We are a regional fire and rescue service and need a multi-rotor unmanned camera aircraft for searching, fire watch and carrying instruments. We buy by open tender, 100 aircraft a year.

1. Day and thermal cameras, steadied, must look from the horizon to straight down and 130° to each side, turning at 100°/s or faster.
2. Carry 5 kg below the body. Our carriers bolt to four M4 threads on a 36 x 120 mm pattern.
3. Use our packs: 22.2 V, 16 Ah, 76 x 190 x 65 mm, 1.95 kg, QS8 plug. Crews change them without tools.
4. Hover for 20 minutes with cameras only, and for 10 minutes with 5 kg.
5. Come down under control with 5 kg after one rotor fails.
6. Ready to fly: at most 1,600 mm wide, 1,500 long and 560 high, whatever the propellers' position, and 8 kg with pack.
7. For transport it packs down with one hand tool. The body, without any arms that come off, fits a case of 600 x 420 x 560 mm inside. Such an arm must not fit where it would make the aircraft unflyable.
8. Survive a landing on one side at 2 g with 5 kg, with half of that load again dragging sideways.
9. Anything standing above the roof takes a 20 N knock at its top without lasting bend.
10. A person beside the aircraft can cut power to the rotors by hand.
11. Our depots change an arm, motor, propeller or landing leg with hand tools and no soldering. Motors and propellers must be replaceable by equals from other suppliers.
12. Price: at most 9,000 dollars each, without pack and carrier.

The maker is a small aircraft workshop with printing, sheet work, turning, milling, welding and plastics forming. It buys in castings, composite laminates, mouldings, springs, circuit boards and surface treatment.

**Design reasoning**

**What the needs come to**

The mass budget is 6.04 kg with the pack. The aluminium structure may bring it to about 6.9 kg, so I size for that: 11.9 kg loaded, or 117 N. A 2 g landing on one skid is about 230 N upward and 115 N sideways, 257 N together.

**Lift within 1,600 mm**

1. **Six rotors.** Four are cheaper, but a four-rotor aircraft is lost with one rotor. With six, the opposite one is throttled back and four remain, two turning each way: 4 x 35 = 140 N against 117 N.

2. **470 mm propellers.** Torque follows thrust, 0.76 N m at 35 N and 5,600 rpm. Loaded hover needs 19.5 N a rotor, so 0.42 N m at about 4,180 rpm, or 1.11 kW for six. At 80% drive efficiency, with 25 W for electronics and 80% of the pack used, that gives 12 minutes; cameras only gives 27. Propellers of 381 mm need 23% more power and fall just below 10 minutes loaded. At 550 mm, with the motors moved out in proportion, the width reaches about 1,690 mm.

3. **Middle motors inverted.** Each middle motor's axis is 478 mm from those of its neighbours, which leaves 8 mm between discs in plan. Hanging the middle pair puts 89 mm of height between the two levels, so a middle arm knocked sideways cannot bring blades together.

4. **Bought motors, 300 rpm/V.** They are rated at 0.48 N m against 0.42 in loaded hover, with a 0.76 N m peak. Full speed needs 5,600 / 300 = 18.7 V before winding losses, of the 22.2 available. At 24 A each, six draw 144 A; the battery plug carries 150 A and the main switch 200 A. Each motor has its own pair of ball bearings and drives its propeller directly.

**Arms that come off and go back right**

5. **Aluminium tube, 20 x 1 mm.** Carbon tube would save about 0.27 kg over the 4.0 m of tube in arms and landing gear. The price aim decides for 6061, which is sawn from stock and drilled. At full thrust a corner arm bends by 35 N x 417 mm = 14.6 N m at its outer clamp, which is 54 MPa. A 16 x 1 tube would bear 88 MPa, but its 14 mm bore cannot take the 15.6 mm wide power connector.

6. **Bolted flanges, not hinges.** A folding hinge is quicker, but needs a latch without play and a cable loop at each arm. Two equal flanged sleeves and four M3 screws do the work, and the plug mates as they close. A pin at one of four heights admits only an arm of the right length and spin. The arm meets the spigot 12 mm from home, the coding pin at 9 and the contacts at 5, so the contacts are guided.

**Hub, pack and payload**

7. **Two 2 mm plates, 28 mm apart.** Each arm root lies between them in two split clamps. A hub milled from solid would mean cutting away most of a large block; plates are laser-cut. The space between holds the distribution board, regulator and main switch.

8. **Pack on top.** Underneath, it would take the payload's place. It lies on a deck 9 mm above the hub, between stops 193 mm apart, under two straps. The payload threads end 4 mm below the lower plate.

**Landing on one side**

9. **Legs bolted through both plates.** The ground is 214 mm below the lower plate, and the skid 75 mm outboard of the leg's top, so each of a skid's two legs brings 21 N m to the hub. Screws into the lower plate alone would bend it. Two turned pillars on each leg's M4 screws turn the moment into about 700 N along each plate (20.9 N m / 30 mm). The struts bear about 61 MPa at their sockets.

**Steady cameras**

10. **Three direct-drive axes.** Pan, roll and tilt motors are equal: 0.06 N m rated, 0.12 peak, with own bearings and hollow shafts. Pan is the hardest: 0.29 kg at about 50 mm radius, brought to 120°/s in 0.1 s, needs 0.015 N m. The camera sits 13 mm to the left to balance its tilt motor. Stops at 155°, 90° and 125° protect the leads; the controller keeps 5° short of each. With the camera facing forward and the nose up, as in braking, straight down takes 90° of tilt plus the lean, and a stop at 95° would miss it by the whole lean. The camera also faces sideways, so the flight controller holds the lean to 25° in any direction; 120° of tilt leaves 5° for gusts. The bent arms are 3 mm 5052 sheet, and four rubber dampers isolate the whole.

**Canopy and mast**

11. **Three-piece canopy.** One large moulding needs a tool that 100 a year would pay for slowly. The middle is 2 mm ASA sheet bent hot; the double-curved nose and tail are printed. Four thumb screws free the middle for the pack.

12. **7075 mast, 6 x 1 mm.** A 20 N knock at the top gives 191 MPa at its foot. That leaves 6061 little margin; 7075 has more than twice the strength needed. A bonded foot spreads the moment under the roof.

**Power and leads**

13. A latching button in the tail works the main switch directly. With it out, or both its leads broken, the 22.2 V rail beyond the switch is dead. A break in flight would drop the aircraft, so the button has two contacts in parallel, each with its own two-core lead. One break alone does not show in use, so at each service both are measured singly at the main switch's plug. A contact stuck shut would keep the rail live; it shows before the flight, as the drives then wake when the pack is plugged in with the button out. A supply pair and a signal pair run inside each arm to a speed controller on the other face of the motor's bracket. The regulator gives 12 V to gimbal and video and 5 V to the flight controller, which has a second 5 V feed from the main switch. Five thin leads pass down the pan shaft.

**Making, at 100 a year**

- Plates, deck and covers: laser-cut aluminium, anodised; flat shapes with open holes. The gimbal's two arms are also bent once.
- Arms, legs and mast: sawn tube; arm tubes drilled through one wall.
- Clamps, motor brackets, leg sockets: milled 6061, with cutter radii in the pockets.
- Couplings: turned, then milled. Pillars, spacers and ferrule: turned.
- Housings, tees, guides, nose frame and tail: nylon powder printing, no tool.
- Nose fairing: filament-printed ASA, sanded and painted.
- Buffers: moulded EPDM.
- Bought: motors, propellers, speed controllers, cameras, gimbal motors, radios, switch, connectors, dampers, screws.

**Assembly**

1. Fit standoffs and lower clamps to the lower plate.
2. Solder the harness on the bench and lacquer the boards, with their sockets masked; lay it in with switch, lead guide and boards.
3. Add pillars, inner arms, upper clamps and upper plate; bolt through.
4. Bolt on the legs, then deck, flight controller and gimbal.
5. Build the outer arms and bolt them on.
6. Fit radio box, nose and tail, then propellers.
7. With the button out, strap in the pack, plug in the mast lead and then the pack, close the canopy.

For service, the speed controller comes away with its cover and bares the motor's screws.

**Check against the brief**

1. View: angles and speed met; tilt 120°, pan 150° each way, 120°/s. Straight down stays within the tilt range up to a lean of 120 - 90 = 30°. A clear view is missed to the sides and rear, where the middle propellers, skids and struts come into the picture. We ask the service whether turning the aircraft instead will do; how fast it turns must be tried against the 100°/s. A wide lens also sees the front propellers above the horizon. Steadiness to be tested.
2. Payload: met. The threads are four M4 on 36 x 120 mm, and 5 kg at 2 g pulls each with 98 / 4 = 25 N, where a clinched M4 standoff holds hundreds.
3. Pack: met; thumb screws, straps and plugs only.
4. Hover: to be tested; about 27 and 12 minutes calculated.
5. Rotor failure: to be tested. Each remaining rotor needs 0.63 N m and about 20 A, above the steady ratings of the motor (0.48 N m) and the arm's plug (15 A), so the aircraft must land at once. The speed controllers report each rotor's speed; when one no longer follows its throttle, whether it stands still or races without its propeller, the flight controller stops it, throttles back the opposite rotor and lands. Roll and pitch corrections then also turn the aircraft, so it lets the heading go.
6. Size: met, 1,440 x 1,334 x 500 mm. Mass: to be tested by weighing; 6.04 to 6.9 kg expected.
7. Transport: met; one hex key, body 364 x 542 x 500 mm. It takes 24 screws, set with fresh threadlocker each time, so it is slower than folding.
8. Landing: to be tested; strut stress is low, 61 MPa against about 240 at yield. The printed tees and their bonds are still to be worked out for the same load.
9. Knock: to be tested. The mast holds; its bonded foot is to be tested. The control aerial on the rear arm stays below the roof. For a band near 400 MHz its 2 mm rods would be 171 mm long and reach 70 mm above the roof, and 20 N x 163 mm is far more than they can take without a lasting bend. At 915 MHz half a wave, less 5%, is 156 mm from tip to tip: 71 mm rods do, and the upper one ends at 308 mm, 30 mm below the roof. The range is to be tested.
10. Cut-off: met with the rotors at rest, missed with them turning. The button cuts the power, but it lies in front of the gap between the rear discs, which is only 91 mm wide, so a hand cannot reach it safely. A hand-held radio button with its own receiver must also open the switch, never on lost signal alone. Still to be worked out are the receiver's feed, which must outlast the cut, its reset, and its safety against false cuts in flight.
11. Repair: met for an outer arm, a propeller, a motor whose spare has its plug fitted, and a skid with its two struts as one bonded unit. A bent inner arm needs the hub opened and its connector set again in silicone. That takes no soldering, but a master coupling half to set it against; a depot is still to try it. Motors fit four M3 on a 25 mm circle, propellers a 4 mm pilot and two M3.
12. Price: not costed, so the 9,000 dollars is not shown; parts and work must be added up before we tender. Aluminium tube and the canopy without large tools serve it.

Known weakness: motors and canopy are open for cooling, so the aircraft is not sealed against rain. Rain could bring it down. Its own boards are lacquered and the bought ones ordered so; until the whole has passed a spray test, the handbook forbids flight in rain.

**Next**

The model that follows has no radio cut-off. All four points hold up its release.

1. Work out the radio cut-off.
2. Program the descent on four rotors and test it.
3. Spray-test the whole.
4. Settle the side view with the service.

design.py (build123d, millimetres) builds the pieces and their assembly, and ends with product, the parts list, where each made piece names the folder of its shop programs. Its other words: bodies: what moves as one, the first standing still; joins: how the copies of a body hold; joints: a tree, each at 0 in the pose drawn; stops: copies that meet at the end of a range; cables: drawn only; order: each copy with the way it comes from, and how far; show: about six seconds of the product at work; carries: the load of its use; yearly: how many are made in a year; spec: the ratings, loads, sizes and flows of such a product; drives: what moves each axis; tools: tool points with their payload; balances: it walks, flies, swims or balances. Part 1 of 3:

FILE: design.py
"""Six-rotor camera aircraft. The nose points to -y, the aircraft's left side is +x."""

import math

from build123d import *


# ---------------------------------------------------------------- common sizes
M2, M25, M3, M4 = 2, 2.5, 3, 4
CLEAR = {M2: 2.4, M25: 2.9, M3: 3.4, M4: 4.5}
CLINCH_D, WIDE_CLINCH_D, INSERT_D, INSERT_L = 4.2, 7.1, 4, 5
DOWEL_D, DOWEL_HOLE = 3, 3.1
SMALL_PILOT, SMALL_CLEAR, LARGE_PILOT = 1.7, 2.5, 2.3  # for tapping screws of 2.2 and 2.9 mm
EDGE, LEAD_IN, GRIP = 0.3, 0.5, 0.08
BOND_PLAY, PRINT_PLAY = 0.2, 0.3  # on the diameter of bonded sockets in metal and in nylon
TUBE_D, TUBE_WALL = 20, 1
PLATE_T = 2
TUBE_R, BORE_D = TUBE_D / 2, TUBE_D - 2 * TUBE_WALL
BOND_D, PRINT_BOND_D, PINCH_D = TUBE_D + BOND_PLAY, TUBE_D + PRINT_PLAY, TUBE_D + 0.1
SLEEVE_D = 24

# ---------------------------------------------------------------- arms
ARM_Z, SWEEP = 230, 33
MOTOR_R = {"corner": 515, "middle": 485}
FLANGE_R = {"corner": 300, "middle": 170}
ROOT_R = {"corner": 40, "middle": 31}
CLAMP_R = {"corner": (48, 94), "middle": (37, 66)}
# name, kind, bearing from +x, spin seen from above, angle of the blades from +x
# The spins alternate round the ring, as a hexacopter's usual mix expects; six propellers of one hand cannot fly
ARMS = [("middle left", "middle", 0, -1, 76), ("rear left", "corner", 90 - SWEEP, 1, -47),
        ("rear right", "corner", 90 + SWEEP, -1, 43), ("middle right", "middle", 180, 1, -59),
        ("front right", "corner", -90 - SWEEP, -1, -88), ("front left", "corner", SWEEP - 90, 1, 44)]
CLAMP_W, CLAMP_H, CLAMP_T, CLAMP_PITCH, SPLIT = 38, 14, 8, 31, 0.5
DOWEL_L, CROSS_PIN_L = 5, 4
FLANGE_W, FLANGE_H, FLANGE_T, FLANGE_CORNER, COUPLING_L = 36, 30, 5, 3, 32
FLANGE_HOLE = (14, 11)
# An outer arm meets the spigot at 12 mm from home, the coding pin at 9 and the contacts at 5.
SPIGOT, PIN_AT, CODE_X, CODE_PIN_L = 11, 27, 15, 14
CODES = {"A": ("corner", 1, 4), "B": ("corner", -1, 1), "C": ("middle", 1, -2), "D": ("middle", -1, -5)}  # kind of arm, spin, height of the coding pin
CARRIER_D, CARRIER_FLOOR, CARRIER_WAY = BORE_D - PRINT_PLAY, 1.5, (11.4, 3.6)
LINER_BORE, LINER_L, LINER_RIM, LINER_RIM_T, LINER_WALL = 16, 5, 19.4, 1, 1.2
PLUG_W, PLUG_H, PLUG_L, PLUG_NOSE, PLUG_GAP = 15.6, 5.2, 11, 6, 0.5  # XT30 with two signal pins
SOCKET_FACE, TUBE_GAP = SPIGOT + LINER_RIM_T, 2 * LINER_RIM_T + PLUG_GAP

# ---------------------------------------------------------------- motor pod, about the motor's axis on the arm's axis
SADDLE_X, TUBE_END, CROWN_END, CROWN_W, CROWN_Z, CROWN_R = -68, -40, -34, 22, 13, 4
PAD_Z, PAD_W, PAD_X, PAD_NOSE, PAD_NOSE_W, PAD_CORNER = 9, 50, 25, 50, 24, 8
FLARE_X, POD_RIM, POD_FLOOR, POCKET_R, RIM_X, RIM_Z = -40, 2.5, 2.5, 3.5, -38, 3
NOSE_WINDOW, NOSE_WINDOW_X = (14, 18), 37
POST_D, POST_Z, POST_X, POST_Y, POST_THREAD = 7, -8, (-18, 18), 20.5, 6
LEAD_WINDOW, LEAD_WINDOW_X, SHAFT_RELIEF = (9, 18), -26, 10
CAP_L, CAP_WALL, CAP_EAR, CAP_BLEND, CAP_X = 12, 2, 5, 3.1, (-62, -46)
POD_DOWEL_X = sum(CAP_X) / 2
COVER_T, COVER_X, COVER_NOSE_W = 1, (-30, 36), 26
ESC, ESC_PORT = (42, 26, 7), (7, 18, 6)
PHASE_PLUG, PHASE_NOSE = (10, 13.4, 5), 5  # MR30
MOTOR_D, MOTOR_H, MOTOR_FOOT_D, MOTOR_FOOT, MOTOR_BASE_H, MOTOR_PCD = 56, 30, 46, 3, 6, 25
SEAT_D, SEAT_Z, PILOT_D, PROP_PITCH = 22, 33, 4, 12
SHAFT_D, BEARING_D, BEARING_W, BEARING_Z, STEM_D = 5, 13, 4, (2, 20), 18  # 695 bearings
SLOTS, POLES, STACK_Z, STACK_H, STATOR_D, BELL_WALL, MAGNET_T = 24, 28, 11, 10, 48.6, 1.5, 1.8
TOOTH_W, COIL_R, COIL_W, COIL_END = 1.6, (14, 22), 3.4, 2.5
PROP_HUB_T, PROP_PLATE_T, PROP_PLATE_D = 5, 1.5, 20
# radius, chord, pitch angle, thickness
BLADE = [(3, 17, 0, 3.6), (16, 19, 3, 3.6), (30, 27, 13, 3.6), (47, 38, 20, 3.6), (70, 47, 20, 3.4), (94, 51, 17, 3.2), (120, 51, 14, 3),
         (150, 47, 12, 2.6), (180, 40, 10, 2.2), (205, 31, 9, 1.8), (223, 21, 8, 1.4), (235, 8, 8, 1)]

# ---------------------------------------------------------------- hub
LOWER_Z, UPPER_Z = ARM_Z - CLAMP_H - PLATE_T, ARM_Z + CLAMP_H
UPPER_TOP = UPPER_Z + PLATE_T
HUB_X, LOWER_Y, LOWER_BEVEL, UPPER_Y, UPPER_BEVEL, HUB_CORNER = 72, 108, 24, (-124, 138), 8, 4
TONGUE_W, TONGUE_Y = 56, -135
LOWER_WINDOWS = [(0, 52, 16, 24), (0, 86, 20, 22), (0, -86, 24, 28), (51, 0, 14, 30), (-51, 0, 14, 30)]  # x, y, width, length
UPPER_WINDOWS = [(0, 0, 58, 58), (0, -87, 52, 54), (0, 83, 54, 46), (51, 0, 14, 30), (-51, 0, 14, 30), (47, 114, 26, 18), (-47, 114, 26, 18), (46, -103, 18, 16), (-46, -103, 18, 16)]
ARM_WINDOW, ARM_WINDOW_R = (26, 18), 70
SPACER_D, SPACER_L, SPACERS = 7, 9, [(48, 96), (50, -44), (20, -127)]
BLOCK, BLOCK_PITCH, BLOCK_SCREW_X = (10, 20, 12), 12, 67
STANDOFF_L = 6
MOUNT_PITCH = (36, 120)  # four M4 standoffs for the payload, which stand proud of the screw heads under the hub
BOARD_Z = LOWER_Z + STANDOFF_L
POWER_D, POWER_T, POWER_PITCH, POWER_EAR = 54, 2, 45, 9  # 45 mm board pattern
ARM_PAD_R, ARM_PAD_Y, MAIN_PAD_X, FEED_PAD = 21, 3.9, 7, (2.4, 23)
BOARD_HOLE, MAIN_HOLE, ARM_HOLE, FEED_HOLE = 3.2, 4.4, 2.5, 1.6
VOLTS, ARM_AMPS, FEED_AMPS = 22.2, 24, 2
REGULATOR, REGULATOR_T, REGULATOR_Y, REGULATOR_PITCH = (48, 46), 1.6, 86, 30.5  # 30.5 mm board pattern
PORT_Y, OUTPUT_PITCH, INLET_Y = 17, 8, 14
SWITCH, SWITCH_Y, SWITCH_PITCH, SWITCH_THREAD = (48, 44, 18), -86, (38, 30), 6
GUIDE, GUIDE_Y, GUIDE_WAY, GUIDE_KEY, GUIDE_ROOF = (15, 12), -50, (12.6, 6.4), (8, 8), (17, 1.5)
VIDEO, VIDEO_Y = (38, 38, 12), 126
AERIAL, NOSE_AERIAL, TAIL_AERIAL = (7, 56), (-252, 242), (169, 256)  # size; y and z of the middles
AERIAL_CLIP, HOLDER_LAP = (10.5, 12, 3), 12  # diameter, height and web

# ---------------------------------------------------------------- deck, battery and flight controller
DECK_Z = UPPER_TOP + SPACER_L
DECK_TOP = DECK_Z + PLATE_T
DECK_W, DECK_Y, DECK_TAPER, DECK_NOSE_W, DECK_EAR = 90, (-232, 122), -166, 44, 14
DECK_WINDOWS = [(0, -41, 52, 50), (0, 17, 52, 50), (0, 75, 52, 50), (0, -147, 44, 24)]
RISER, RISER_Y = (64, 9), -109
BATTERY, BATTERY_Y, BATTERY_CORNER, GRIP_T = (76, 190, 65), 17, 4, 1
BAY_L, END_STOP, END_STOP_PITCH = 193, (46, 7, 12), 36
STRAP_W, STRAP_T, STRAP_Y, STRAP_SLOT = 20, 1.2, (-18, 72), 3
SOCKET_Y, SOCKET, SOCKET_FLANGE, SOCKET_PITCH, MAIN_PLUG_H = -96, (28, 13, 16), 4, 38, 16  # QS8 connector
DAMPER_GAP, DAMPER_D, DAMPER_NECK, DAMPER_HEAD, DAMPER_LIP = 12, 13, 6.5, 10, 2
PILOT_BOX, PILOT_Y, PILOT_DAMPERS, DAMPER_EAR = (56, 44, 14), -140, (72, 32), 14
PILOT_Z = DECK_TOP + DAMPER_GAP + PLATE_T

# ---------------------------------------------------------------- landing gear
TRACK, SKID_Z, SKID_L, LEG_Y, LEAN = 262, 19, 336, 43, 21
LEG_L = (LOWER_Z - SKID_Z) / math.cos(math.radians(LEAN))
STRUT_L, STRUT_START = 188, 12
TEE_D, TEE_L, TEE_H = 25, 34, 36
BUFFER_D, BUFFER_L, BUFFER_END, BUFFER_ROUND, BUFFER_GROOVE, BUFFER_GROOVE_AT, BUFFER_GRIP = 2 * SKID_Z, 48, 8, 8, 2, 18, 0.4
LEG_SOCKET_L, LEG_EAR_T, LEG_PITCH, LEG_HOLE_X, LEG_SEAT_D, LEG_FLAT = 50, 11, 32, 2, 16, 12.5
LEG_EAR = [(LEG_FLAT, 8), (7, 22), (-4, 22)]
LEG_SEAT = LEG_L - STRUT_START - STRUT_L
LUG_X, LUG_W, LUG_H, LUG_BLEND, LUG_SCREW_X = -21, 10, 12, 5.5, -17
SLIT_W, SLIT_R, SLIT_END = 1, 25, (-33, -34)  # the slit runs out in the arc of its saw
PILLAR_FOOT, PILLAR_CONE, PILLAR_D, PILLAR_PILOT = (15, 3), (12, 15), 9, (7, 1.5)  # diameter and height

# ---------------------------------------------------------------- canopy
CANOPY_R, CANOPY_MID, SKIRT_Z, SHELL_T, SEAM_GAP = 75, 263, 211, 2, 0.5
ROOF_Z = CANOPY_MID + CANOPY_R
FAIRING_T, PROW_Z = 1.6, 215
LAP, LAP_R, NOSE_BAND = 8, CANOPY_R - SHELL_T - SEAM_GAP, 4
# y, half width, height of the widest line, top
NOSE = [(-102, 75, 263, 338), (-120, 74.2, 263, 337.2), (-145, 71.5, 262, 334.5), (-172, 65, 260, 328), (-200, 55, 257, 315), (-228, 41, 253, 298),
        (-250, 28, 250, 281), (-264, 17, 248, 268), (-271, 9, 247, 260), (-274, 3, 246, 254)]
TAIL = [(122, 75, 263, 338), (136, 75, 262, 334), (151, 74, 259, 323), (165, 71, 255, 307), (175, 63, 250, 290), (181, 48, 246, 272)]
SHELL_Y = (NOSE[0][0] + SEAM_GAP, TAIL[0][0] - SEAM_GAP)
NOTCH_Y, NOTCH_Z, NOTCH_R, ARM_NOTCH_W = (88, 138), 242, 5, 22
SHELL_SCREW_Y, SHELL_SCREW_Z, THUMB_HEAD, THUMB_L = 54, 237, (12, 2.5), 8
SIDE_VENT, SIDE_VENT_Y, SIDE_VENT_Z = (10, 12), 72, 248
SIDE_SLOTS, SIDE_SLOT_W = [(-40, 40), (83, 26)], 4  # y, length
FOOT_T, FOOT_X, FOOT_SCREW_X, FOOT_L, NOSE_SCREW_Y, TAIL_SCREW_Y = 7, 43, (48, 57), 12, -118, 132
RAIL_X, RAIL_H, RAIL_END, RAIL_SCREW = 61, 12, -80, (66, -85)
BUTTON_AT, BUTTON_D, BUTTON_L, BUTTON_NUT_T, BUTTON_GUARD = (24, 230), 12, 18, 2, (21, 17, 4)
VENT, VENT_Y, VENT_TOP, VENT_CORNER, VENT_MOUTH = (34, 46), 13, 344, 9, (22, 3)
ROOF_HOLE, ROOF_HOLE_Y, VENT_SCREW_Y = (20, 12), 2, (17, 29)
MAST_D, MAST_WALL, MAST_Y, MAST_Z, MAST_TOP = 6, 1, 53, 329, 500
MAST_FOOT, MAST_FOOT_Y, MAST_FOOT_T, VENT_SCREW_Z, MAST_BOSS, FERRULE = (44, 64), 43, 3.5, 333, 22, (14, 8.5)
MAST_PLUG, MAST_PLUG_AT = (6, 12, 8), (60, 43)
HEAD_D, HEAD_H, HEAD_WALL, HEAD_ROUND, HEAD_BASE = 28, 24, 1.5, 3, 6
GNSS = (22, 14)

# ---------------------------------------------------------------- radio box on the right rear arm, in that arm's frame
RADIO_ARM, RADIO_X, RADIO, RADIO_BACK, RADIO_WALL, RADIO_LID = 2, 217, (76, 20, 36), 13, 2, 2
RADIO_LUG, RADIO_LUG_D, RADIO_SADDLES, GLAND = (66, 50), 9, 34, (9, 12, 3)
GLAND_NUT = (16, 6)
RADIO_Y = RADIO_BACK + (RADIO[1] + RADIO_LID) / 2
RECEIVER, RECEIVER_X, POST_BOSS = (46, 10, 26), -5, (9, 8)
POST_AT, POST, POST_STEM, WHIP_X, WHIP_D, WHIP_L, WHIP_START = 11, (7, 12), (4, 9), 8, 2, 71, 7  # half a wave at 915 MHz from tip to tip, and below the roof

# ---------------------------------------------------------------- gimbal
# Each axis passes through the centre of mass of what it turns: the camera stands off to the left, against its tilt motor.
PAN_Y, CAMERA_X, CAMERA_Y, CAMERA_Z = -189, 13, -206, 158
PAN_STOP, ROLL_STOP, TILT_STOP = 155, 90, 125  # the controller keeps 5 degrees short of each; tilt reaches straight down up to a lean of 30 degrees
STOP_R, STOP_TAB, STOP_EAR, STOP_LUG, LONG_POST, SHORT_POST, TRIM = 21, 13, (6, 48), (6, 5, 5), 22, 18, 1.5
KEEPER_X, KEEPER_HOLE, KEEPER_WASHER = 24, 7, (9, 0.8)
SERVO_D, SERVO_H, SERVO_CASE, SERVO_BORE, SERVO_PCD, SERVO_THREAD = 35, 16, 7, 7, 19, 5
GIMBAL_DAMPERS, GIMBAL_BOX, GIMBAL_BOX_Y = (48, 44), (32, 30, 9), -215
GIMBAL_Z = DECK_Z - DAMPER_GAP - PLATE_T
YOKE_T, YOKE_W, YOKE_PAD, YOKE_BEND, YOKE_HOLE, LOOM_HOLE_Z, LOOM_HOLE_X = 3, 20, 30, 4, 9 + BOND_PLAY, 202, -22
BUSH_FLANGE, BUSH_FLANGE_T = 12, 1
PAN_ARM_Z, ROLL_Y = GIMBAL_Z - SERVO_H, -143
CAMERA_W, CAMERA_H, CAMERA_FRONT, CAMERA_BACK, CAMERA_R, CAMERA_RIM = 70, 50, 30, 34, 12, 3
CAMERA_WALL, CAMERA_FACE, LENS_X, DAY_WINDOW, THERMAL_WINDOW, WINDOW_T = 2, 3, 17, 28, 18, 1.5
CORE, CORE_Y, CORE_PITCH, CORE_SEAT, CORE_THREAD = 24, 8, 14, 4, 5
SHELL_BOSSES, SHELL_BOSS_D, SHELL_SEAT, SHELL_FLOAT = [(27, 0), (-17, 18)], 8, 3, 0.6
IMU, IMU_AT, IMU_RIB = (16, 16, 4), (-12, 11), 1.5


# ================================================================ helpers
BASE = (Align.CENTER, Align.CENTER, Align.MIN)
TOP = (Align.CENTER, Align.CENTER, Align.MAX)
UP, DOWN, LEFT, RIGHT, FORWARD, BACK = (0, 0, 1), (0, 0, -1), (1, 0, 0), (-1, 0, 0), (0, -1, 0), (0, 1, 0)


def grid(across, along, y=0):
    return [(i * across / 2, y + j * along / 2) for i in (-1, 1) for j in (-1, 1)]


def bolt_circle(diameter):
    return grid(diameter / math.sqrt(2), diameter / math.sqrt(2))


def both_sides(points):
    return [(side * x, y) for side in (1, -1) for x, y in points]


def rims(part, axis=Axis.Z):
    """The edges of the two end faces along an axis."""
    faces = part.faces().sort_by(axis)
    return faces[0].edges() + faces[-1].edges()


def arm_frame(bearing):
    return Pos(0, 0, ARM_Z) * Rot(0, 0, bearing)


def plan(place, x, y):
    point = (place * Pos(x, y)).position
    return point.X, point.Y


CLAMP_HOLES = both_sides([(CLAMP_PITCH / 2, 0)])
CLAMP_BOLTS = [plan(arm_frame(bearing), r, side * CLAMP_PITCH / 2) for _, kind, bearing, *_ in ARMS for r in CLAMP_R[kind] for side in (1, -1)]
LEG_X = TRACK / 2 - LEG_L * math.sin(math.radians(LEAN))
LEG_SCREWS = both_sides([(LEG_X + LEG_HOLE_X, y + side * LEG_PITCH / 2) for y in (-LEG_Y, LEG_Y) for side in (-1, 1)])
BLOCK_SCREWS = both_sides([(BLOCK_SCREW_X, y + side * BLOCK_PITCH / 2) for y in (-SHELL_SCREW_Y, SHELL_SCREW_Y) for side in (-1, 1)])
NOSE_SCREWS, TAIL_SCREWS = (both_sides([(x, y) for x in FOOT_SCREW_X]) for y in (NOSE_SCREW_Y, TAIL_SCREW_Y))
POWER_SCREWS, REGULATOR_SCREWS = grid(POWER_PITCH, POWER_PITCH), grid(REGULATOR_PITCH, REGULATOR_PITCH, REGULATOR_Y)
RAIL_SCREWS, MOUNTS, SWITCH_SCREWS = both_sides([RAIL_SCREW]), grid(*MOUNT_PITCH), grid(*SWITCH_PITCH, SWITCH_Y)
END_STOP_SCREWS = grid(END_STOP_PITCH, BAY_L + END_STOP[1], BATTERY_Y)
KEEPERS = both_sides([(KEEPER_X, 0)])
PAN_POST = (0, -(YOKE_W + CLINCH_D) / 2 / math.sin(math.radians(PAN_STOP)))
SOCKET_SCREWS = both_sides([(SOCKET_PITCH / 2, SOCKET_Y)])
POSTS = [(x, side * POST_Y) for x in POST_X for side in (-1, 1)]
CAP_SCREWS = [(x, side * CLAMP_PITCH / 2) for x in CAP_X for side in (-1, 1)]
FLANGE_TAPPED = [(side * FLANGE_HOLE[0], side * FLANGE_HOLE[1]) for side in (1, -1)]
FLANGE_PLAIN = [(-x, y) for x, y in FLANGE_TAPPED]


def cut_holes(points, diameter):
    """Round holes as a sketch of their own."""
    with BuildSketch() as holes:
        with Locations(*points):
            Circle(diameter / 2)
    return holes.sketch


def windows(rows):
    with BuildSketch() as cut:
        for x, y, width, length in rows:
            with Locations((x, y)):
                RectangleRounded(width, length, min(5, 0.45 * min(width, length)))
    return cut.sketch


def arm_windows():
    with BuildSketch() as cut:
        with Locations(*[Rot(0, 0, bearing) * Pos(ARM_WINDOW_R, 0) for _, kind, bearing, *_ in ARMS if kind == "corner"]):
            RectangleRounded(*ARM_WINDOW, 5)
    return cut.sketch


# ================================================================ hub
def make_lower_plate():
    """Closed under the power board, so that nothing reaches its joints from below."""
    with BuildPart() as plate:
        with BuildSketch() as outline:
            Rectangle(2 * HUB_X, 2 * LOWER_Y)
            chamfer(outline.vertices(), LOWER_BEVEL)
            fillet(outline.vertices(), HUB_CORNER)
            add([windows(LOWER_WINDOWS), arm_windows()], mode=Mode.SUBTRACT)
            add(cut_holes(POWER_SCREWS + REGULATOR_SCREWS, CLINCH_D), mode=Mode.SUBTRACT)
            add(cut_holes(MOUNTS, WIDE_CLINCH_D), mode=Mode.SUBTRACT)
            add(cut_holes(CLAMP_BOLTS + SWITCH_SCREWS, CLEAR[M3]), mode=Mode.SUBTRACT)
            add(cut_holes(LEG_SCREWS, PILLAR_PILOT[0] + PRINT_PLAY), mode=Mode.SUBTRACT)
            with Locations((0, GUIDE_Y)):
                RectangleRounded(*(size + 2 * PRINT_PLAY for size in GUIDE_KEY), 1, mode=Mode.SUBTRACT)
        extrude(amount=PLATE_T)
    return plate.part


def make_upper_plate():
    """Its windows pass over the battery socket, and leave the boards' plugs in reach."""
    with BuildPart() as plate:
        with BuildSketch() as outline:
            with Locations((0, sum(UPPER_Y) / 2)):
                Rectangle(2 * HUB_X, UPPER_Y[1] - UPPER_Y[0])
            chamfer(outline.vertices(), UPPER_BEVEL)
            Rectangle(TONGUE_W, -TONGUE_Y, align=(Align.CENTER, Align.MAX))
            fillet(outline.vertices(), HUB_CORNER)
            add([windows(UPPER_WINDOWS), arm_windows()], mode=Mode.SUBTRACT)
            add(cut_holes(CLAMP_BOLTS + BLOCK_SCREWS + both_sides(SPACERS) + NOSE_SCREWS + TAIL_SCREWS, CLEAR[M3]), mode=Mode.SUBTRACT)
            add(cut_holes(LEG_SCREWS, CLEAR[M4]), mode=Mode.SUBTRACT)
            add(cut_holes(RAIL_SCREWS, CLINCH_D), mode=Mode.SUBTRACT)
        extrude(amount=PLATE_T)
    return plate.part


def root_clamp_profile():
    with BuildSketch() as profile:
        with Locations((0, SPLIT)):
            Rectangle(CLAMP_W, CLAMP_H - SPLIT, align=(Align.CENTER, Align.MIN))
        fillet(profile.vertices(), 1)
        Circle(TUBE_R, mode=Mode.SUBTRACT)
    return profile.sketch


def make_root_clamp(bolt_hole, dowel):
    with BuildPart() as clamp:
        extrude(root_clamp_profile(), CLAMP_T / 2, both=True)
        chamfer(rims(clamp), EDGE)
        with BuildSketch(Plane.XZ):
            add(cut_holes(CLAMP_HOLES, bolt_hole))
            if dowel:
                Circle(DOWEL_D / 2)
        extrude(amount=-CLAMP_H, mode=Mode.SUBTRACT)
    return clamp.part


def make_lower_clamp():
    return make_root_clamp(M3, dowel=True)


def make_upper_clamp():
    return make_root_clamp(CLEAR[M3], dowel=False)


def make_spacer():
    with BuildPart() as spacer:
        Cylinder(SPACER_D / 2, SPACER_L, align=BASE)
        chamfer(rims(spacer), EDGE)
        Hole(M3 / 2)
    return spacer.part


def make_leg_pillar():
    """Stands between the hub plates, with its pilot in the lower one."""
    with BuildPart() as pillar:
        with BuildSketch(Plane.XZ):
            (foot, foot_h), (cone, cone_h), (pilot, pilot_h), height = PILLAR_FOOT, PILLAR_CONE, PILLAR_PILOT, 2 * CLAMP_H
            Polygon((0, -pilot_h), (pilot / 2 - EDGE, -pilot_h), (pilot / 2, EDGE - pilot_h), (pilot / 2, 0), (foot / 2, 0), (foot / 2, foot_h), (cone / 2, foot_h),
                    (PILLAR_D / 2, cone_h), (PILLAR_D / 2, height - EDGE), (PILLAR_D / 2 - EDGE, height), (0, height), align=None)
        revolve(axis=Axis.Z)
        Hole(CLEAR[M4] / 2)
    return pillar.part


def make_lead_guide():
    """Holds the main leads off the root clamps and the upper plate; keyed into the lower plate and shut in by the upper."""
    height = 2 * CLAMP_H - PRINT_PLAY
    with BuildPart() as guide:
        Box(*GUIDE, height, align=BASE)
        with BuildSketch():
            RectangleRounded(*GUIDE_KEY, 1)
        extrude(amount=-PLATE_T)
        chamfer(guide.faces().sort_by(Axis.Z)[0].edges(), LEAD_IN)
        with Locations((0, GUIDE[1] / 2, height)):
            Box(GUIDE[0], *GUIDE_ROOF, align=(Align.CENTER, Align.MIN, Align.MAX))
        with BuildSketch(Plane.XZ):
            with Locations((0, CLAMP_H)):
                SlotOverall(*GUIDE_WAY)
        extrude(amount=GUIDE[1], both=True, mode=Mode.SUBTRACT)
    return guide.part


def make_canopy_block():
    """Hangs under the upper plate; the origin is on its top face, at the canopy's wall."""
    with BuildPart() as block:
        Box(*BLOCK, align=(Align.MAX, Align.CENTER, Align.MAX))
        with Locations(*[(BLOCK_SCREW_X - CANOPY_R + SHELL_T, side * BLOCK_PITCH / 2) for side in (-1, 1)]):
            Hole(M3 / 2)
        with Locations(Plane.YZ * Pos(0, SHELL_SCREW_Z - UPPER_Z)):
            Hole(M3 / 2)
    return block.part


def make_deck():
    """Battery tray behind, carrier of the flight controller and the gimbal in front."""
    with BuildPart() as deck:
        with BuildSketch() as outline:
            side = [(DECK_NOSE_W / 2, DECK_Y[0]), (DECK_W / 2 - 12, DECK_Y[0] + 16), (DECK_W / 2, DECK_TAPER), (DECK_W / 2, DECK_Y[1])]
            Polygon(*side, *[(-x, y) for x, y in reversed(side)], align=None)
            with Locations(*both_sides(SPACERS[:2])):
                Circle(DECK_EAR / 2)
            fillet([v for v in outline.vertices() if abs(v.X) < DECK_W / 2 + 0.1], HUB_CORNER)
            add(windows(DECK_WINDOWS), mode=Mode.SUBTRACT)
            with Locations((0, SOCKET_Y)):
                RectangleRounded(SOCKET[0] + 1, SOCKET[1] + 1, 1, mode=Mode.SUBTRACT)
            with Locations(*both_sides([(BATTERY[0] / 2 + STRAP_T / 2, y) for y in STRAP_Y])):
                SlotOverall(STRAP_W + STRAP_SLOT, STRAP_SLOT, rotation=90, mode=Mode.SUBTRACT)
            add(cut_holes(both_sides(SPACERS) + SOCKET_SCREWS + END_STOP_SCREWS, CLEAR[M3]), mode=Mode.SUBTRACT)
            add(cut_holes([(x, PAN_Y) for x, _ in KEEPERS], KEEPER_HOLE), mode=Mode.SUBTRACT)
            add(cut_holes(grid(*PILOT_DAMPERS, PILOT_Y) + grid(*GIMBAL_DAMPERS, PAN_Y), DAMPER_NECK), mode=Mode.SUBTRACT)
            add(cut_holes([(0, PAN_Y)], BORE_D), mode=Mode.SUBTRACT)
            with Locations((0, RISER_Y)):
                SlotOverall(*RISER, mode=Mode.SUBTRACT)
        extrude(amount=PLATE_T)
    return deck.part


def make_battery_stop():
    with BuildPart() as stop:
        with BuildSketch():
            RectangleRounded(*END_STOP[:2], 2)
        extrude(amount=END_STOP[2])
        chamfer(stop.faces().sort_by(Axis.Z)[-1].edges(), 1)
        extrude(cut_holes(both_sides([(END_STOP_PITCH / 2, 0)]), LARGE_PILOT), END_STOP[2], mode=Mode.SUBTRACT)
    return stop.part


def make_slot_liner():
    """Keeps the flight controller's leads off the deck's edge."""
    length, width = (size - PRINT_PLAY for size in RISER)
    with BuildPart() as liner:
        with BuildSketch():
            SlotOverall(length + 2 * LINER_WALL, width + 2 * LINER_WALL)
        extrude(amount=LINER_RIM_T)
        with BuildSketch():
            SlotOverall(length, width)
        extrude(amount=-PLATE_T - LINER_RIM_T)
        with BuildSketch():
            SlotOverall(length - 2 * LINER_WALL, width - 2 * LINER_WALL)
        extrude(amount=2 * PLATE_T, both=True, mode=Mode.SUBTRACT)
    return liner.part


def make_grip_pad():
    with BuildPart() as pad:
        with BuildSketch():
            RectangleRounded(BATTERY[0] - 1, BAY_L - 1, 2)
        extrude(amount=GRIP_T)
    return pad.part


def damped_outline(pitch):
    with BuildSketch() as outline:
        RectangleRounded(pitch[0] + DAMPER_EAR, pitch[1] + DAMPER_EAR, DAMPER_EAR / 2 - 1)
        add(cut_holes(grid(*pitch), DAMPER_NECK), mode=Mode.SUBTRACT)
    return outline.sketch


def make_pilot_plate():
    with BuildPart() as plate:
        with BuildSketch():
            add(damped_outline(PILOT_DAMPERS))
            add(windows([(0, 0, PILOT_BOX[0] - 14, PILOT_BOX[1] - 14)]), mode=Mode.SUBTRACT)
        extrude(amount=PLATE_T)
    return plate.part


def power_board_outline():
    with BuildSketch() as outline:
        Circle(POWER_D / 2)
        for angle in (45, -45):
            SlotCenterToCenter(POWER_PITCH * math.sqrt(2), POWER_EAR, rotation=angle)
        fillet([v for v in outline.vertices() if abs(math.hypot(v.X, v.Y) - POWER_D / 2) < 0.01 and abs(v.Y) > 1], 2)
    return outline.sketch


def make_power_board():
    with BuildPart() as board:
        with BuildSketch():
            add(power_board_outline())
            add(cut_holes(POWER_SCREWS, BOARD_HOLE), mode=Mode.SUBTRACT)
            add(cut_holes(both_sides([(MAIN_PAD_X, 0)]), MAIN_HOLE), mode=Mode.SUBTRACT)
            add(cut_holes([plan(arm_frame(arm[2]), ARM_PAD_R, y) for arm in ARMS for y in (-ARM_PAD_Y, ARM_PAD_Y)], ARM_HOLE), mode=Mode.SUBTRACT)
            add(cut_holes(both_sides([FEED_PAD]), FEED_HOLE), mode=Mode.SUBTRACT)
        extrude(amount=POWER_T)
    return board.part


def make_regulator_board():
    with BuildPart() as board:
        with BuildSketch():
            RectangleRounded(*REGULATOR, 3)
            add(cut_holes(grid(REGULATOR_PITCH, REGULATOR_PITCH), BOARD_HOLE), mode=Mode.SUBTRACT)
        extrude(amount=REGULATOR_T)
    return board.part


# ================================================================ arms
def arm_tube_sizes(kind, outer, radio=False):
    """Where the tube starts along the arm, its length, and its holes: how far from that start, and through which wall.
    Holes in the top or bottom wall lie at the ends, where the arm hardly bends; the others are on its neutral axis."""
    joint = FLANGE_R[kind]
    if outer:
        start, end = joint + SPIGOT + TUBE_GAP, MOTOR_R[kind] + TUBE_END
        holes = [(joint + PIN_AT, BACK), (MOTOR_R[kind] + POD_DOWEL_X, DOWN if kind == "middle" else UP)]
    else:
        start, end = ROOT_R[kind], joint + SPIGOT
        holes = [(CLAMP_R[kind][0], DOWN), (joint - PIN_AT, FORWARD)] + radio * [(RADIO_X + RADIO_SADDLES / 2, BACK)]
    return start, end - start, [(x - start, wall) for x, wall in holes]


def make_tube(length, holes=(), diameter=TUBE_D, wall=TUBE_WALL):
    with BuildPart() as tube:
        with BuildSketch(Plane.YZ):
            Circle(diameter / 2)
            Circle(diameter / 2 - wall, mode=Mode.SUBTRACT)
        extrude(amount=length)
        for x, side in holes:
            with Locations(Plane((x, 0, 0), z_dir=side)):
                Cylinder(DOWEL_HOLE / 2, diameter, align=BASE, mode=Mode.SUBTRACT)
    return tube.part


def make_corner_inner_tube():
    return make_tube(*arm_tube_sizes("corner", False)[1:])


def make_radio_inner_tube():
    return make_tube(*arm_tube_sizes("corner", False, radio=True)[1:])


def make_corner_outer_tube():
    return make_tube(*arm_tube_sizes("corner", True)[1:])


def make_middle_inner_tube():
    return make_tube(*arm_tube_sizes("middle", False)[1:])


def make_middle_outer_tube():
    return make_tube(*arm_tube_sizes("middle", True)[1:])


def flange_outline():
    with BuildSketch() as outline:
        RectangleRounded(FLANGE_W, FLANGE_H, FLANGE_CORNER)
    return outline.sketch


def make_coupling(code):
    """Two holes are tapped and two plain, so that two equal halves bolt together.
    One grips the coding pin and the other takes it, so an arm goes on only the right way up and only at a station of its own length and spin."""
    height = CODES[code][2]
    with BuildPart() as half:
        Cylinder(SLEEVE_D / 2, COUPLING_L, align=BASE)
        chamfer(half.edges().sort_by(Axis.Z)[-1], LEAD_IN)
        extrude(flange_outline(), FLANGE_T)
        Hole(BOND_D / 2)
        chamfer([e for e in half.edges().filter_by(GeomType.CIRCLE) if abs(e.radius - BOND_D / 2) < 0.01], LEAD_IN)
        extrude(cut_holes(FLANGE_TAPPED, M3) + cut_holes(FLANGE_PLAIN, CLEAR[M3]), FLANGE_T, mode=Mode.SUBTRACT)
        extrude(cut_holes([(CODE_X, height)], DOWEL_D) + cut_holes([(-CODE_X, height)], DOWEL_HOLE), FLANGE_T, mode=Mode.SUBTRACT)
        with Locations(Plane.YZ * Pos(0, PIN_AT)):
            Cylinder(DOWEL_D / 2, SLEEVE_D, align=BASE, mode=Mode.SUBTRACT)
    return half.part


def make_coupling_a():
    return make_coupling("A")


def make_coupling_b():
    return make_coupling("B")


def make_coupling_c():
    return make_coupling("C")


def make_coupling_d():
    return make_coupling("D")


def plug_section(play=0.0):
    """One end is round and one bevelled: the key."""
    with BuildSketch() as section:
        Rectangle(PLUG_W + 2 * play, PLUG_H + 2 * play)
        chamfer(section.vertices().group_by(Axis.X)[0], 1.5 + play / 2)
        fillet(section.vertices().group_by(Axis.X)[-1], 2 + play)
    return section.sketch


def make_plug_carrier():
    """Its rim bears on the tube's end and its floor backs the connector; the leads slip in through the slot."""
    with BuildPart() as carrier:
        Cylinder(LINER_RIM / 2, LINER_RIM_T, align=BASE)
        Cylinder(CARRIER_D / 2, PLUG_L + CARRIER_FLOOR, align=BASE)
        chamfer(rims(carrier), EDGE)
        extrude(plug_section(PRINT_PLAY / 2), PLUG_L, mode=Mode.SUBTRACT)
        with BuildSketch():
            SlotOverall(*CARRIER_WAY)
            Rectangle(CARRIER_WAY[1], TUBE_R, align=(Align.CENTER, Align.MIN))
        extrude(amount=PLUG_L + CARRIER_FLOOR, mode=Mode.SUBTRACT)
    return carrier.part


def make_tube_liner():
    """Keeps the wires off a tube's cut end."""
    with BuildPart() as liner:
        Cylinder(LINER_RIM / 2, LINER_RIM_T, align=BASE)
        Cylinder(CARRIER_D / 2, LINER_L, align=TOP)
        Hole(LINER_BORE / 2)
        fillet(rims(liner), EDGE)
    return liner.part


def pad_outline():
    with BuildSketch() as outline:
        side = [(SADDLE_X, CLAMP_W / 2), (FLARE_X, CLAMP_W / 2), (-PAD_X, PAD_W / 2), (PAD_X, PAD_W / 2), (PAD_NOSE, PAD_NOSE_W / 2)]
        Polygon(*[(x, -y) for x, y in side], *reversed(side), align=None)
        fillet([v for v in outline.vertices() if v.X > SADDLE_X + 1], PAD_CORNER)
    return outline.sketch


def pod_pocket():
    """Follows the rim, round the feet of the posts."""
    with BuildSketch() as pocket:
        flank, shoulder, waist, foot = PAD_W / 2 - POD_RIM, POST_X[1] - POST_D / 2 - 1, POST_Y - POST_D / 2 - 1, PAD_X + 4
        side = [(CROWN_END + 1, waist), (-shoulder, waist), (-shoulder + 5, flank), (shoulder - 5, flank), (shoulder, waist), (foot + 5, waist - 1), (PAD_NOSE - POD_RIM, PAD_NOSE_W / 2 - POD_RIM / 2)]
        Polygon(*[(x, -y) for x, y in side], *reversed(side), align=None)
        fillet(pocket.vertices(), POCKET_R)
    return pocket.sketch


def lead_window():
    with BuildSketch() as window:
        with Locations((LEAD_WINDOW_X, 0)):
            RectangleRounded(*LEAD_WINDOW, POCKET_R)
    return window.sketch


def nose_window():
    with BuildSketch() as window:
        with Locations((NOSE_WINDOW_X, 0)):
            RectangleRounded(*NOSE_WINDOW, POCKET_R)
    return window.sketch


def make_motor_bracket():
    with BuildPart() as bracket:
        with BuildSketch(Plane.XY.offset(SPLIT)):
            add(pad_outline())
        extrude(amount=PAD_Z - SPLIT)
        with BuildSketch(Plane.YZ.offset(SADDLE_X)) as crown:
            with Locations((0, SPLIT)):
                Rectangle(CROWN_W, CROWN_Z - SPLIT, align=(Align.CENTER, Align.MIN))
            fillet(crown.vertices().group_by(Axis.Y)[-1], CROWN_R)
        extrude(amount=CROWN_END - SADDLE_X)
        with Locations((RIM_X, 0, RIM_Z)):
            Box(PAD_NOSE - RIM_X, PAD_W, RIM_Z, align=(Align.MIN, Align.CENTER, Align.MAX), mode=Mode.SUBTRACT)
        with BuildSketch(Plane.XY.offset(POST_Z)):
            add(cut_holes(POSTS, POST_D))
        extrude(amount=RIM_Z - POST_Z)
        extrude(pod_pocket(), PAD_Z - POD_FLOOR, mode=Mode.SUBTRACT)
        with BuildSketch() as seat:  # the tube's seat, with the run-out of its ball cutter
            with Locations((TUBE_END, 0)):
                Circle(TUBE_R)
                Rectangle(TUBE_END - SADDLE_X, TUBE_D, align=(Align.MAX, Align.CENTER))
            split(bisect_by=Plane.XZ, keep=Keep.TOP)
        revolve(axis=Axis.X, mode=Mode.SUBTRACT)
        with BuildSketch():
            add([lead_window(), nose_window(), cut_holes(bolt_circle(MOTOR_PCD), CLEAR[M3]), cut_holes(CAP_SCREWS, M3), cut_holes([(POD_DOWEL_X, 0)], DOWEL_D)])
            Circle(SHAFT_RELIEF / 2)
        extrude(amount=CROWN_Z, mode=Mode.SUBTRACT)
        with BuildSketch(Plane.XY.offset(POST_Z)):
            add(cut_holes(POSTS, M3))
        extrude(amount=POST_THREAD, mode=Mode.SUBTRACT)
    return bracket.part


def cap_profile():
    with BuildSketch() as profile:
        Circle(TUBE_R + CAP_WALL)
        Rectangle(CLAMP_W, 2 * CAP_EAR)
        split(bisect_by=Plane.XZ.offset(-SPLIT), keep=Keep.BOTTOM)
        fillet(profile.vertices().filter_by(lambda v: abs(v.Y - CAP_EAR) < 0.01 and abs(v.X) < CLAMP_PITCH / 2), CAP_BLEND)
        Circle(TUBE_R, mode=Mode.SUBTRACT)
    return profile.sketch


def make_bracket_cap():
    with BuildPart() as cap:
        extrude(cap_profile(), CAP_L / 2, both=True)
        chamfer(rims(cap), EDGE)
        with BuildSketch(Plane.XZ):
            add(cut_holes(CLAMP_HOLES, CLEAR[M3]))
        extrude(amount=-CLAMP_H, mode=Mode.SUBTRACT)
    return cap.part


def make_controller_cover():
    with BuildPart() as cover:
        with BuildSketch() as outline:
            side = [(COVER_X[0], CLAMP_W / 2), (1 - PAD_X, PAD_W / 2), (PAD_X - 1, PAD_W / 2), (COVER_X[1], COVER_NOSE_W / 2)]
            Polygon(*[(x, -y) for x, y in side], *reversed(side), align=None)
            fillet(outline.vertices(), HUB_CORNER)
            add(cut_holes(POSTS, CLEAR[M3]), mode=Mode.SUBTRACT)
            with Locations((0, POST_Y - 3), (0, 3 - POST_Y)):
                SlotOverall(POST_X[1] - POST_X[0] - 12, 6, mode=Mode.SUBTRACT)
        extrude(amount=COVER_T)
    return cover.part


def make_propeller_plate():
    with BuildPart() as plate:
        with BuildSketch():
            Circle(PROP_PLATE_D / 2)
            add(cut_holes(both_sides([(PROP_PITCH / 2, 0)]), CLEAR[M3]), mode=Mode.SUBTRACT)
            Circle(PILOT_D / 2 + 0.1, mode=Mode.SUBTRACT)
        extrude(amount=PROP_PLATE_T)
    return plate.part


# ================================================================ landing gear
def leg_ear_outline():
    with BuildSketch() as outline:
        side = [*LEG_EAR, (LUG_X, LUG_W / 2)]
        Polygon(*side, *[(x, -y) for x, y in reversed(side)], align=None)
        fillet(outline.vertices().filter_by(lambda v: v.X > LUG_X + 1), HUB_CORNER)
    return outline.sketch


def leg_sleeve_outline():
    with BuildSketch() as outline:
        Circle(SLEEVE_D / 2)
        Rectangle(-LUG_X, LUG_W, align=(Align.MAX, Align.CENTER))
        fillet(outline.vertices().filter_by(lambda v: LUG_X + 1 < v.X < 0), LUG_BLEND)
    return outline.sketch


def make_leg_socket():
    """Z is the strut's axis; the slanted face through the origin lies on the lower plate."""
    top = Plane.XY.rotated((0, LEAN, 0))
    with BuildPart() as socket:
        with BuildSketch(Plane.XY.offset(-LEG_EAR_T)):
            add(leg_ear_outline())
        extrude(amount=2 * LEG_EAR_T)
        with BuildSketch(Plane.XY.offset(-LEG_SOCKET_L)):
            add(leg_sleeve_outline())
        extrude(amount=LEG_SOCKET_L - LEG_EAR_T)
        with BuildSketch(Plane.XZ) as relief:  # leaves the pinch lug at the foot of the rib
            with Locations((-LEG_FLAT, LUG_H - LEG_SOCKET_L)):
                Rectangle(SLEEVE_D, 2 * LEG_SOCKET_L, align=(Align.MAX, Align.MIN))
            fillet(relief.vertices(), LUG_BLEND)
        extrude(amount=LEG_PITCH, both=True, mode=Mode.SUBTRACT)
        split(bisect_by=top, keep=Keep.BOTTOM)
        with BuildSketch(Plane.XZ):
            Polygon((0, LEG_EAR_T), (0, -LEG_SOCKET_L), (PINCH_D / 2 + LEAD_IN, -LEG_SOCKET_L), (PINCH_D / 2, LEAD_IN - LEG_SOCKET_L), (PINCH_D / 2, -LEG_SEAT),
                    (LEG_SEAT_D / 2, -LEG_SEAT), (LEG_SEAT_D / 2, LEG_EAR_T), align=None)
        revolve(axis=Axis.Z, mode=Mode.SUBTRACT)
        with BuildSketch(Plane.XZ):
            SlotCenterPoint((SLIT_END[0], -LEG_SOCKET_L), SLIT_END, 2 * SLIT_R)
        extrude(amount=SLIT_W / 2, both=True, mode=Mode.SUBTRACT)
        with BuildSketch(top):
            add(cut_holes([(LEG_HOLE_X, side * LEG_PITCH / 2) for side in (-1, 1)], M4))
        extrude(amount=-LEG_EAR_T - 3, mode=Mode.SUBTRACT)
        for size, way in ((CLEAR[M3], -1), (M3, 1)):
            with BuildSketch(Plane.XZ):
                add(cut_holes([(LUG_SCREW_X, LUG_H / 2 - LEG_SOCKET_L)], size))
            extrude(amount=way * LUG_W, mode=Mode.SUBTRACT)
    return socket.part


def make_strut():
    return make_tube(STRUT_L)


def make_skid():
    return make_tube(SKID_L)


def make_skid_tee():
    """The skid runs along Y and the strut along Z."""
    with BuildPart() as tee:
        Cylinder(TEE_D / 2, TEE_L, rotation=(90, 0, 0))
        Cylinder(SLEEVE_D / 2, TEE_H, align=BASE)
        Cylinder(PRINT_BOND_D / 2, TEE_L, rotation=(90, 0, 0), mode=Mode.SUBTRACT)
        with Locations((0, 0, STRUT_START)):
            Cylinder(PRINT_BOND_D / 2, TEE_H, align=BASE, mode=Mode.SUBTRACT)
        mouths = rims(tee, Axis.Y) + tee.faces().sort_by(Axis.Z)[-1].edges()
        chamfer(mouths, LEAD_IN)
    return tee.part


def buffer_section(bore=TUBE_D - BUFFER_GRIP):
    with BuildSketch(Plane.XZ) as section:
        Rectangle(BUFFER_D / 2, BUFFER_L, align=(Align.MIN, Align.MIN))
        fillet(section.vertices().group_by(Axis.X)[-1], BUFFER_ROUND)
        with Locations((BUFFER_D / 2 + BUFFER_GROOVE / 4, BUFFER_GROOVE_AT)):
            Circle(BUFFER_GROOVE, mode=Mode.SUBTRACT)
        if bore:
            Polygon((0, 0), (bore / 2 + 1, 0), (bore / 2, 1), (bore / 2, BUFFER_L - BUFFER_END), (0, BUFFER_L - BUFFER_END), align=None, mode=Mode.SUBTRACT)
    return section.sketch


def make_skid_buffer():
    with BuildPart() as buffer:
        revolve(buffer_section(), Axis.Z)
    return buffer.part


# ================================================================ canopy, in the aircraft's frame
def arch(y, half, mid, top, floor=SKIRT_Z - 4):
    """A canopy section: upright sides under half an ellipse."""
    crown = [(half * math.cos(k * math.pi / 12), y, mid + (top - mid) * math.sin(k * math.pi / 12)) for k in range(13)]
    corners = [crown[-1], (-half, y, floor), (half, y, floor), crown[0]]
    rise = (top - mid) * math.pi / 12
    roof = Edge.make_spline([Vector(p) for p in crown], [Vector(0, 0, rise), Vector(0, 0, -rise)], parameters=list(range(13)), scale=False)
    return Wire([roof, *(Edge.make_line(a, b) for a, b in zip(corners, corners[1:]))])


def even(rows, count=20):
    """Rows at even steps, on curves through the given ones that never overshoot them."""
    steps = [math.hypot(b[0] - a[0], b[1] - a[1]) for a, b in zip(rows, rows[1:])]
    rates = [[(v - u) / h for u, v in zip(a, b)] for a, b, h in zip(rows, rows[1:], steps)]
    slopes = [rates[0], *([2 * p * q / (p + q) if p * q > 0 else 0 for p, q in zip(a, b)] for a, b in zip(rates, rates[1:])), rates[-1]]
    out = []
    for i in range(count):
        s, k = i * sum(steps) / (count - 1), 0
        while k < len(steps) - 1 and s > steps[k]:
            s, k = s - steps[k], k + 1
        t, h = s / steps[k], steps[k]
        out.append([(1 + 2 * t) * (1 - t) ** 2 * a + t * (1 - t) ** 2 * h * p + t * t * (3 - 2 * t) * b + t * t * (t - 1) * h * q
                    for a, b, p, q in zip(rows[k], rows[k + 1], slopes[k], slopes[k + 1])])
    return out


def fairing(rows, wall=0.0):
    """The outer body of a fairing or, with a wall, the room inside it."""
    if not wall:
        return Solid.make_loft([arch(*row) for row in even(rows)])
    fine, tip, way, room = even(rows, 400), rows[-1][0], math.copysign(1, rows[-1][0]), []
    for before, (y, half, mid, top), after in zip([fine[0]] + fine, fine, fine[1:]):
        side, roof = (wall * math.hypot(1, (after[i] - before[i]) / (after[0] - before[0])) for i in (1, 3))
        if way * (tip - y) >= wall:
            room.append((y, half - side, mid, top - roof))
    room[0], room[-1] = (room[0][0] - way * 0.5, *room[0][1:]), (tip - way * wall, *room[-1][1:])
    return Solid.make_loft([arch(*row, floor=SKIRT_Z - 8) for row in even(room)])


def hoop(outer, inner):
    """The canopy's cross-section between two radii."""
    with BuildSketch() as band:
        for radius, mode in ((outer, Mode.ADD), (inner, Mode.SUBTRACT)):
            with Locations((0, CANOPY_MID)):
                SlotCenterPoint((0, -CANOPY_R), (0, 0), 2 * radius, mode=mode)
        with Locations((0, SKIRT_Z)):
            Rectangle(4 * CANOPY_R, 4 * CANOPY_R, align=(Align.CENTER, Align.MAX), mode=Mode.SUBTRACT)
    return band.sketch


def corner_notches():
    """Side view of the ways of the corner arms through the canopy's skirt."""
    with BuildSketch() as notches:
        with Locations(*[(side * sum(NOTCH_Y) / 2, NOTCH_Z) for side in (-1, 1)]):
            RectangleRounded(NOTCH_Y[1] - NOTCH_Y[0], 2 * (NOTCH_Z - SKIRT_Z), NOTCH_R, align=(Align.CENTER, Align.MAX))
    return notches.sketch


def shell_side_cuts():
    with BuildSketch() as cuts:
        add(corner_notches())
        with Locations((0, ARM_Z)):
            SlotCenterPoint((0, SKIRT_Z - ARM_Z), (0, 0), ARM_NOTCH_W)
        add(cut_holes([(side * SHELL_SCREW_Y, SHELL_SCREW_Z) for side in (-1, 1)], CLEAR[M3]))
        with Locations((SIDE_VENT_Y, SIDE_VENT_Z)):
            RectangleRounded(*SIDE_VENT, 1.5)
        for y, length in SIDE_SLOTS:
            with Locations((y, SIDE_VENT_Z)):
                SlotOverall(length, SIDE_SLOT_W)
    return cuts.sketch


def shell_roof_cuts():
    with BuildSketch() as cuts:
        add(windows([(0, ROOF_HOLE_Y, *ROOF_HOLE)]))
        add([cut_holes([(0, y) for y in VENT_SCREW_Y], SMALL_CLEAR), cut_holes([(0, MAST_Y)], FERRULE[0] + 2 * PRINT_PLAY)])
    return cuts.sketch

def make_canopy_shell():
    with BuildPart() as shell:
        with BuildSketch(Plane.XZ.offset(-SHELL_Y[1])):
            add(hoop(CANOPY_R, CANOPY_R - SHELL_T))
        extrude(amount=SHELL_Y[1] - SHELL_Y[0])
        with BuildSketch(Plane.YZ):
            add(shell_side_cuts())
        extrude(amount=2 * CANOPY_R, both=True, mode=Mode.SUBTRACT)
        with BuildSketch(Plane.XY.offset(ROOF_Z + 1)):
            add(shell_roof_cuts())
        extrude(amount=-3 * SHELL_T, mode=Mode.SUBTRACT)
    return shell.part


def fairing_trim(rows, prow):
    """Side view of what an end of the canopy leaves free: the arms' notches and all under its skirt."""
    seam, tip, way = rows[0][0], rows[-1][0], math.copysign(1, rows[0][0])
    with BuildSketch() as trim:
        add(corner_notches())
        Polygon((seam - way * 2 * LAP, SKIRT_Z), (way * NOTCH_Y[1], SKIRT_Z), (tip + way, prow), (tip + way, 0), (seam - way * 2 * LAP, 0), align=None)
    return trim.sketch


def make_fairing_frame(seam, screws, outside, band):
    """A lap under the shell, a band inside the fairing, and two feet on the upper plate."""
    way = math.copysign(1, seam)
    with BuildPart() as frame:
        for radius, length in ((LAP_R, LAP), (outside, -band)):
            with BuildSketch(Plane.XZ.offset(-seam)):
                add(hoop(radius, LAP_R - FAIRING_T))
            extrude(amount=way * length)
        split(bisect_by=Plane.XY.offset(UPPER_TOP + 0.5))
        with BuildSketch(Plane.XY.offset(UPPER_TOP)):
            with Locations(*both_sides([((FOOT_X + outside) / 2, screws[0][1])])):
                Rectangle(outside - FOOT_X, FOOT_L)
            add(cut_holes(screws, INSERT_D), mode=Mode.SUBTRACT)
        extrude(amount=FOOT_T)
    return frame.part


def make_aerial_clip():
    """A slotted sleeve for the rear aerial, on a web from the tail's end."""
    (diameter, height, slot), (y, z) = AERIAL_CLIP, TAIL_AERIAL
    with BuildPart() as clip:
        with BuildSketch(Plane.XY.offset(z)):
            with Locations((0, y)):
                Circle(diameter / 2)
                Rectangle(slot, TAIL[-1][0] - FAIRING_T / 2 - y, align=(Align.CENTER, Align.MIN))
                Rectangle(slot, diameter, align=(Align.CENTER, Align.MAX), mode=Mode.SUBTRACT)
                Circle((AERIAL[0] + PRINT_PLAY) / 2, mode=Mode.SUBTRACT)
        extrude(amount=height / 2, both=True)
    return clip.part


def make_aerial_holder():
    """Stands the front aerial off the deck's tip; its tongue is bonded under the deck, with its rib against the edge."""
    (diameter, height, thickness), reach = AERIAL_CLIP, DECK_Y[0] - NOSE_AERIAL[0]
    with BuildPart() as holder:
        Box(diameter, reach + HOLDER_LAP, thickness, align=(Align.CENTER, Align.MIN, Align.MAX))
        with Locations((0, 0, -thickness)):
            Cylinder(diameter / 2 + LEAD_IN, height, align=BASE)
        with Locations((0, reach)):
            Box(diameter, PLATE_T, PLATE_T, align=(Align.CENTER, Align.MAX, Align.MIN))
        Hole((AERIAL[0] + PRINT_PLAY) / 2)
    return holder.part


def make_nose_fairing():
    outer, room = fairing(NOSE), fairing(NOSE, FAIRING_T)
    with BuildPart() as cover:
        add(outer)
        add(room, mode=Mode.SUBTRACT)
        with BuildSketch(Plane.YZ):
            add(fairing_trim(NOSE, PROW_Z))
        extrude(amount=2 * CANOPY_R, both=True, mode=Mode.SUBTRACT)
    return cover.part


def make_nose_frame():
    """Bonded into the nose; its rails reach back to brace the long overhang."""
    seam, room = NOSE[0][0], fairing(NOSE, FAIRING_T + PRINT_PLAY / 2)
    hoops = make_fairing_frame(seam, NOSE_SCREWS, CANOPY_R, NOSE_BAND)
    with BuildPart() as beyond:
        with BuildSketch(Plane.XZ.offset(-seam)):
            add(hoop(CANOPY_R + 1, RAIL_X))
        extrude(amount=seam - UPPER_Y[0] + 1)
        add(room, mode=Mode.SUBTRACT)
    with BuildPart() as frame:
        add(hoops)
        with BuildSketch(Plane.XY.offset(UPPER_TOP)):
            for edge, end in ((CANOPY_R, seam), (LAP_R, RAIL_END)):
                with Locations(*both_sides([((RAIL_X + edge) / 2, (UPPER_Y[0] + end) / 2)])):
                    Rectangle(edge - RAIL_X, end - UPPER_Y[0])
            add(cut_holes(RAIL_SCREWS, CLEAR[M3]), mode=Mode.SUBTRACT)
        extrude(amount=RAIL_H)
        add(beyond.part, mode=Mode.SUBTRACT)
    return frame.part


def make_tail_closure():
    outer, room, frame = fairing(TAIL), fairing(TAIL, FAIRING_T), make_fairing_frame(TAIL[0][0], TAIL_SCREWS, CANOPY_R - FAIRING_T + 0.4, FAIRING_T)
    clip = make_aerial_clip()
    with BuildPart() as cover:
        add(outer)
        add(room, mode=Mode.SUBTRACT)
        add([frame, clip])
        with BuildSketch(Plane.YZ):
            add(fairing_trim(TAIL, SKIRT_Z))
        extrude(amount=2 * CANOPY_R, both=True, mode=Mode.SUBTRACT)
        with Locations(Plane.XZ.offset(-TAIL[-1][0]) * Pos(*BUTTON_AT)):
            Cylinder(BUTTON_GUARD[0] / 2, BUTTON_GUARD[2], align=TOP)
            Cylinder(BUTTON_GUARD[1] / 2, BUTTON_GUARD[2], align=TOP, mode=Mode.SUBTRACT)
            Cylinder((BUTTON_D + PRINT_PLAY) / 2, 4 * FAIRING_T, mode=Mode.SUBTRACT)
    return cover.part


def make_roof_vent():
    with BuildPart() as vent:
        with BuildSketch(Plane.XY.offset(VENT_TOP)):
            with Locations((0, VENT_Y)):
                RectangleRounded(*VENT, VENT_CORNER)
        extrude(amount=-12)
        fillet(vent.faces().sort_by(Axis.Z)[-1].edges(), 2)
        with Locations((0, 0, CANOPY_MID)):
            Cylinder(CANOPY_R, 4 * VENT[1], rotation=(90, 0, 0), mode=Mode.SUBTRACT)
        with BuildSketch(Plane.XZ.offset(-ROOF_HOLE_Y - ROOF_HOLE[1] / 2)):
            with Locations((0, ROOF_Z + VENT_MOUTH[1])):
                RectangleRounded(VENT_MOUTH[0], 4 * VENT_MOUTH[1], 1.5, align=(Align.CENTER, Align.MAX))
        extrude(amount=VENT[1], mode=Mode.SUBTRACT)
        with BuildSketch(Plane.XY.offset(VENT_TOP - 1)):
            add(cut_holes([(0, y) for y in VENT_SCREW_Y], SMALL_PILOT))
        extrude(amount=-12, mode=Mode.SUBTRACT)
    return vent.part


def make_mast_foot():
    """Bonded under the roof, where it spreads the mast's moment."""
    with BuildPart() as foot:
        with BuildSketch(Plane.XY.offset(MAST_Z - 1)):
            with Locations((0, MAST_FOOT_Y)):
                RectangleRounded(*MAST_FOOT, 2 * HUB_CORNER)
        extrude(amount=ROOF_Z - MAST_Z)
        with Locations((0, 0, CANOPY_MID)):
            Cylinder(CANOPY_R - SHELL_T, 4 * MAST_Y, rotation=(90, 0, 0), mode=Mode.INTERSECT)
            Cylinder(CANOPY_R - SHELL_T - MAST_FOOT_T, 4 * MAST_Y, rotation=(90, 0, 0), mode=Mode.SUBTRACT)
        with Locations((0, MAST_Y, MAST_Z - 1)):
            Cylinder(MAST_BOSS / 2, ROOF_Z - SHELL_T - MAST_FOOT_T / 2 - MAST_Z + 1, align=BASE)
            Hole(MAST_D / 2 - MAST_WALL)
        with Locations((0, MAST_Y, MAST_Z)):
            Cylinder((FERRULE[0] + PRINT_PLAY) / 2, MAST_BOSS, align=BASE, mode=Mode.SUBTRACT)
        with Locations(*[(0, y, VENT_SCREW_Z) for y in VENT_SCREW_Y]):
            Cylinder(SMALL_CLEAR / 2, MAST_BOSS, mode=Mode.SUBTRACT)
            Cylinder(SMALL_CLEAR, MAST_FOOT_T, align=TOP, mode=Mode.SUBTRACT)
    return foot.part


def make_mast_ferrule():
    with BuildPart() as ferrule:
        Cylinder(FERRULE[0] / 2, FERRULE[1], align=BASE)
        chamfer(rims(ferrule), EDGE)
        Hole((MAST_D + BOND_PLAY) / 2)
    return ferrule.part


MAST_L = MAST_TOP - HEAD_H + HEAD_BASE - 1 - MAST_Z


def make_mast():
    return make_tube(MAST_L, diameter=MAST_D, wall=MAST_WALL)


def make_cap_base():
    with BuildPart() as base:
        with BuildSketch(Plane.XZ):
            spigot, socket, way = (HEAD_D - PRINT_PLAY) / 2 - HEAD_WALL, (MAST_D + PRINT_PLAY) / 2, MAST_D / 2 - MAST_WALL
            Polygon((socket + LEAD_IN, 0), (HEAD_D / 2 - 1, 0), (HEAD_D / 2, 1), (HEAD_D / 2, 2), (spigot, 2), (spigot, HEAD_BASE - LEAD_IN), (spigot - LEAD_IN, HEAD_BASE),
                    (way, HEAD_BASE), (way, HEAD_BASE - 1), (socket, HEAD_BASE - 1), (socket, LEAD_IN), align=None)
        revolve(axis=Axis.Z)
    return base.part
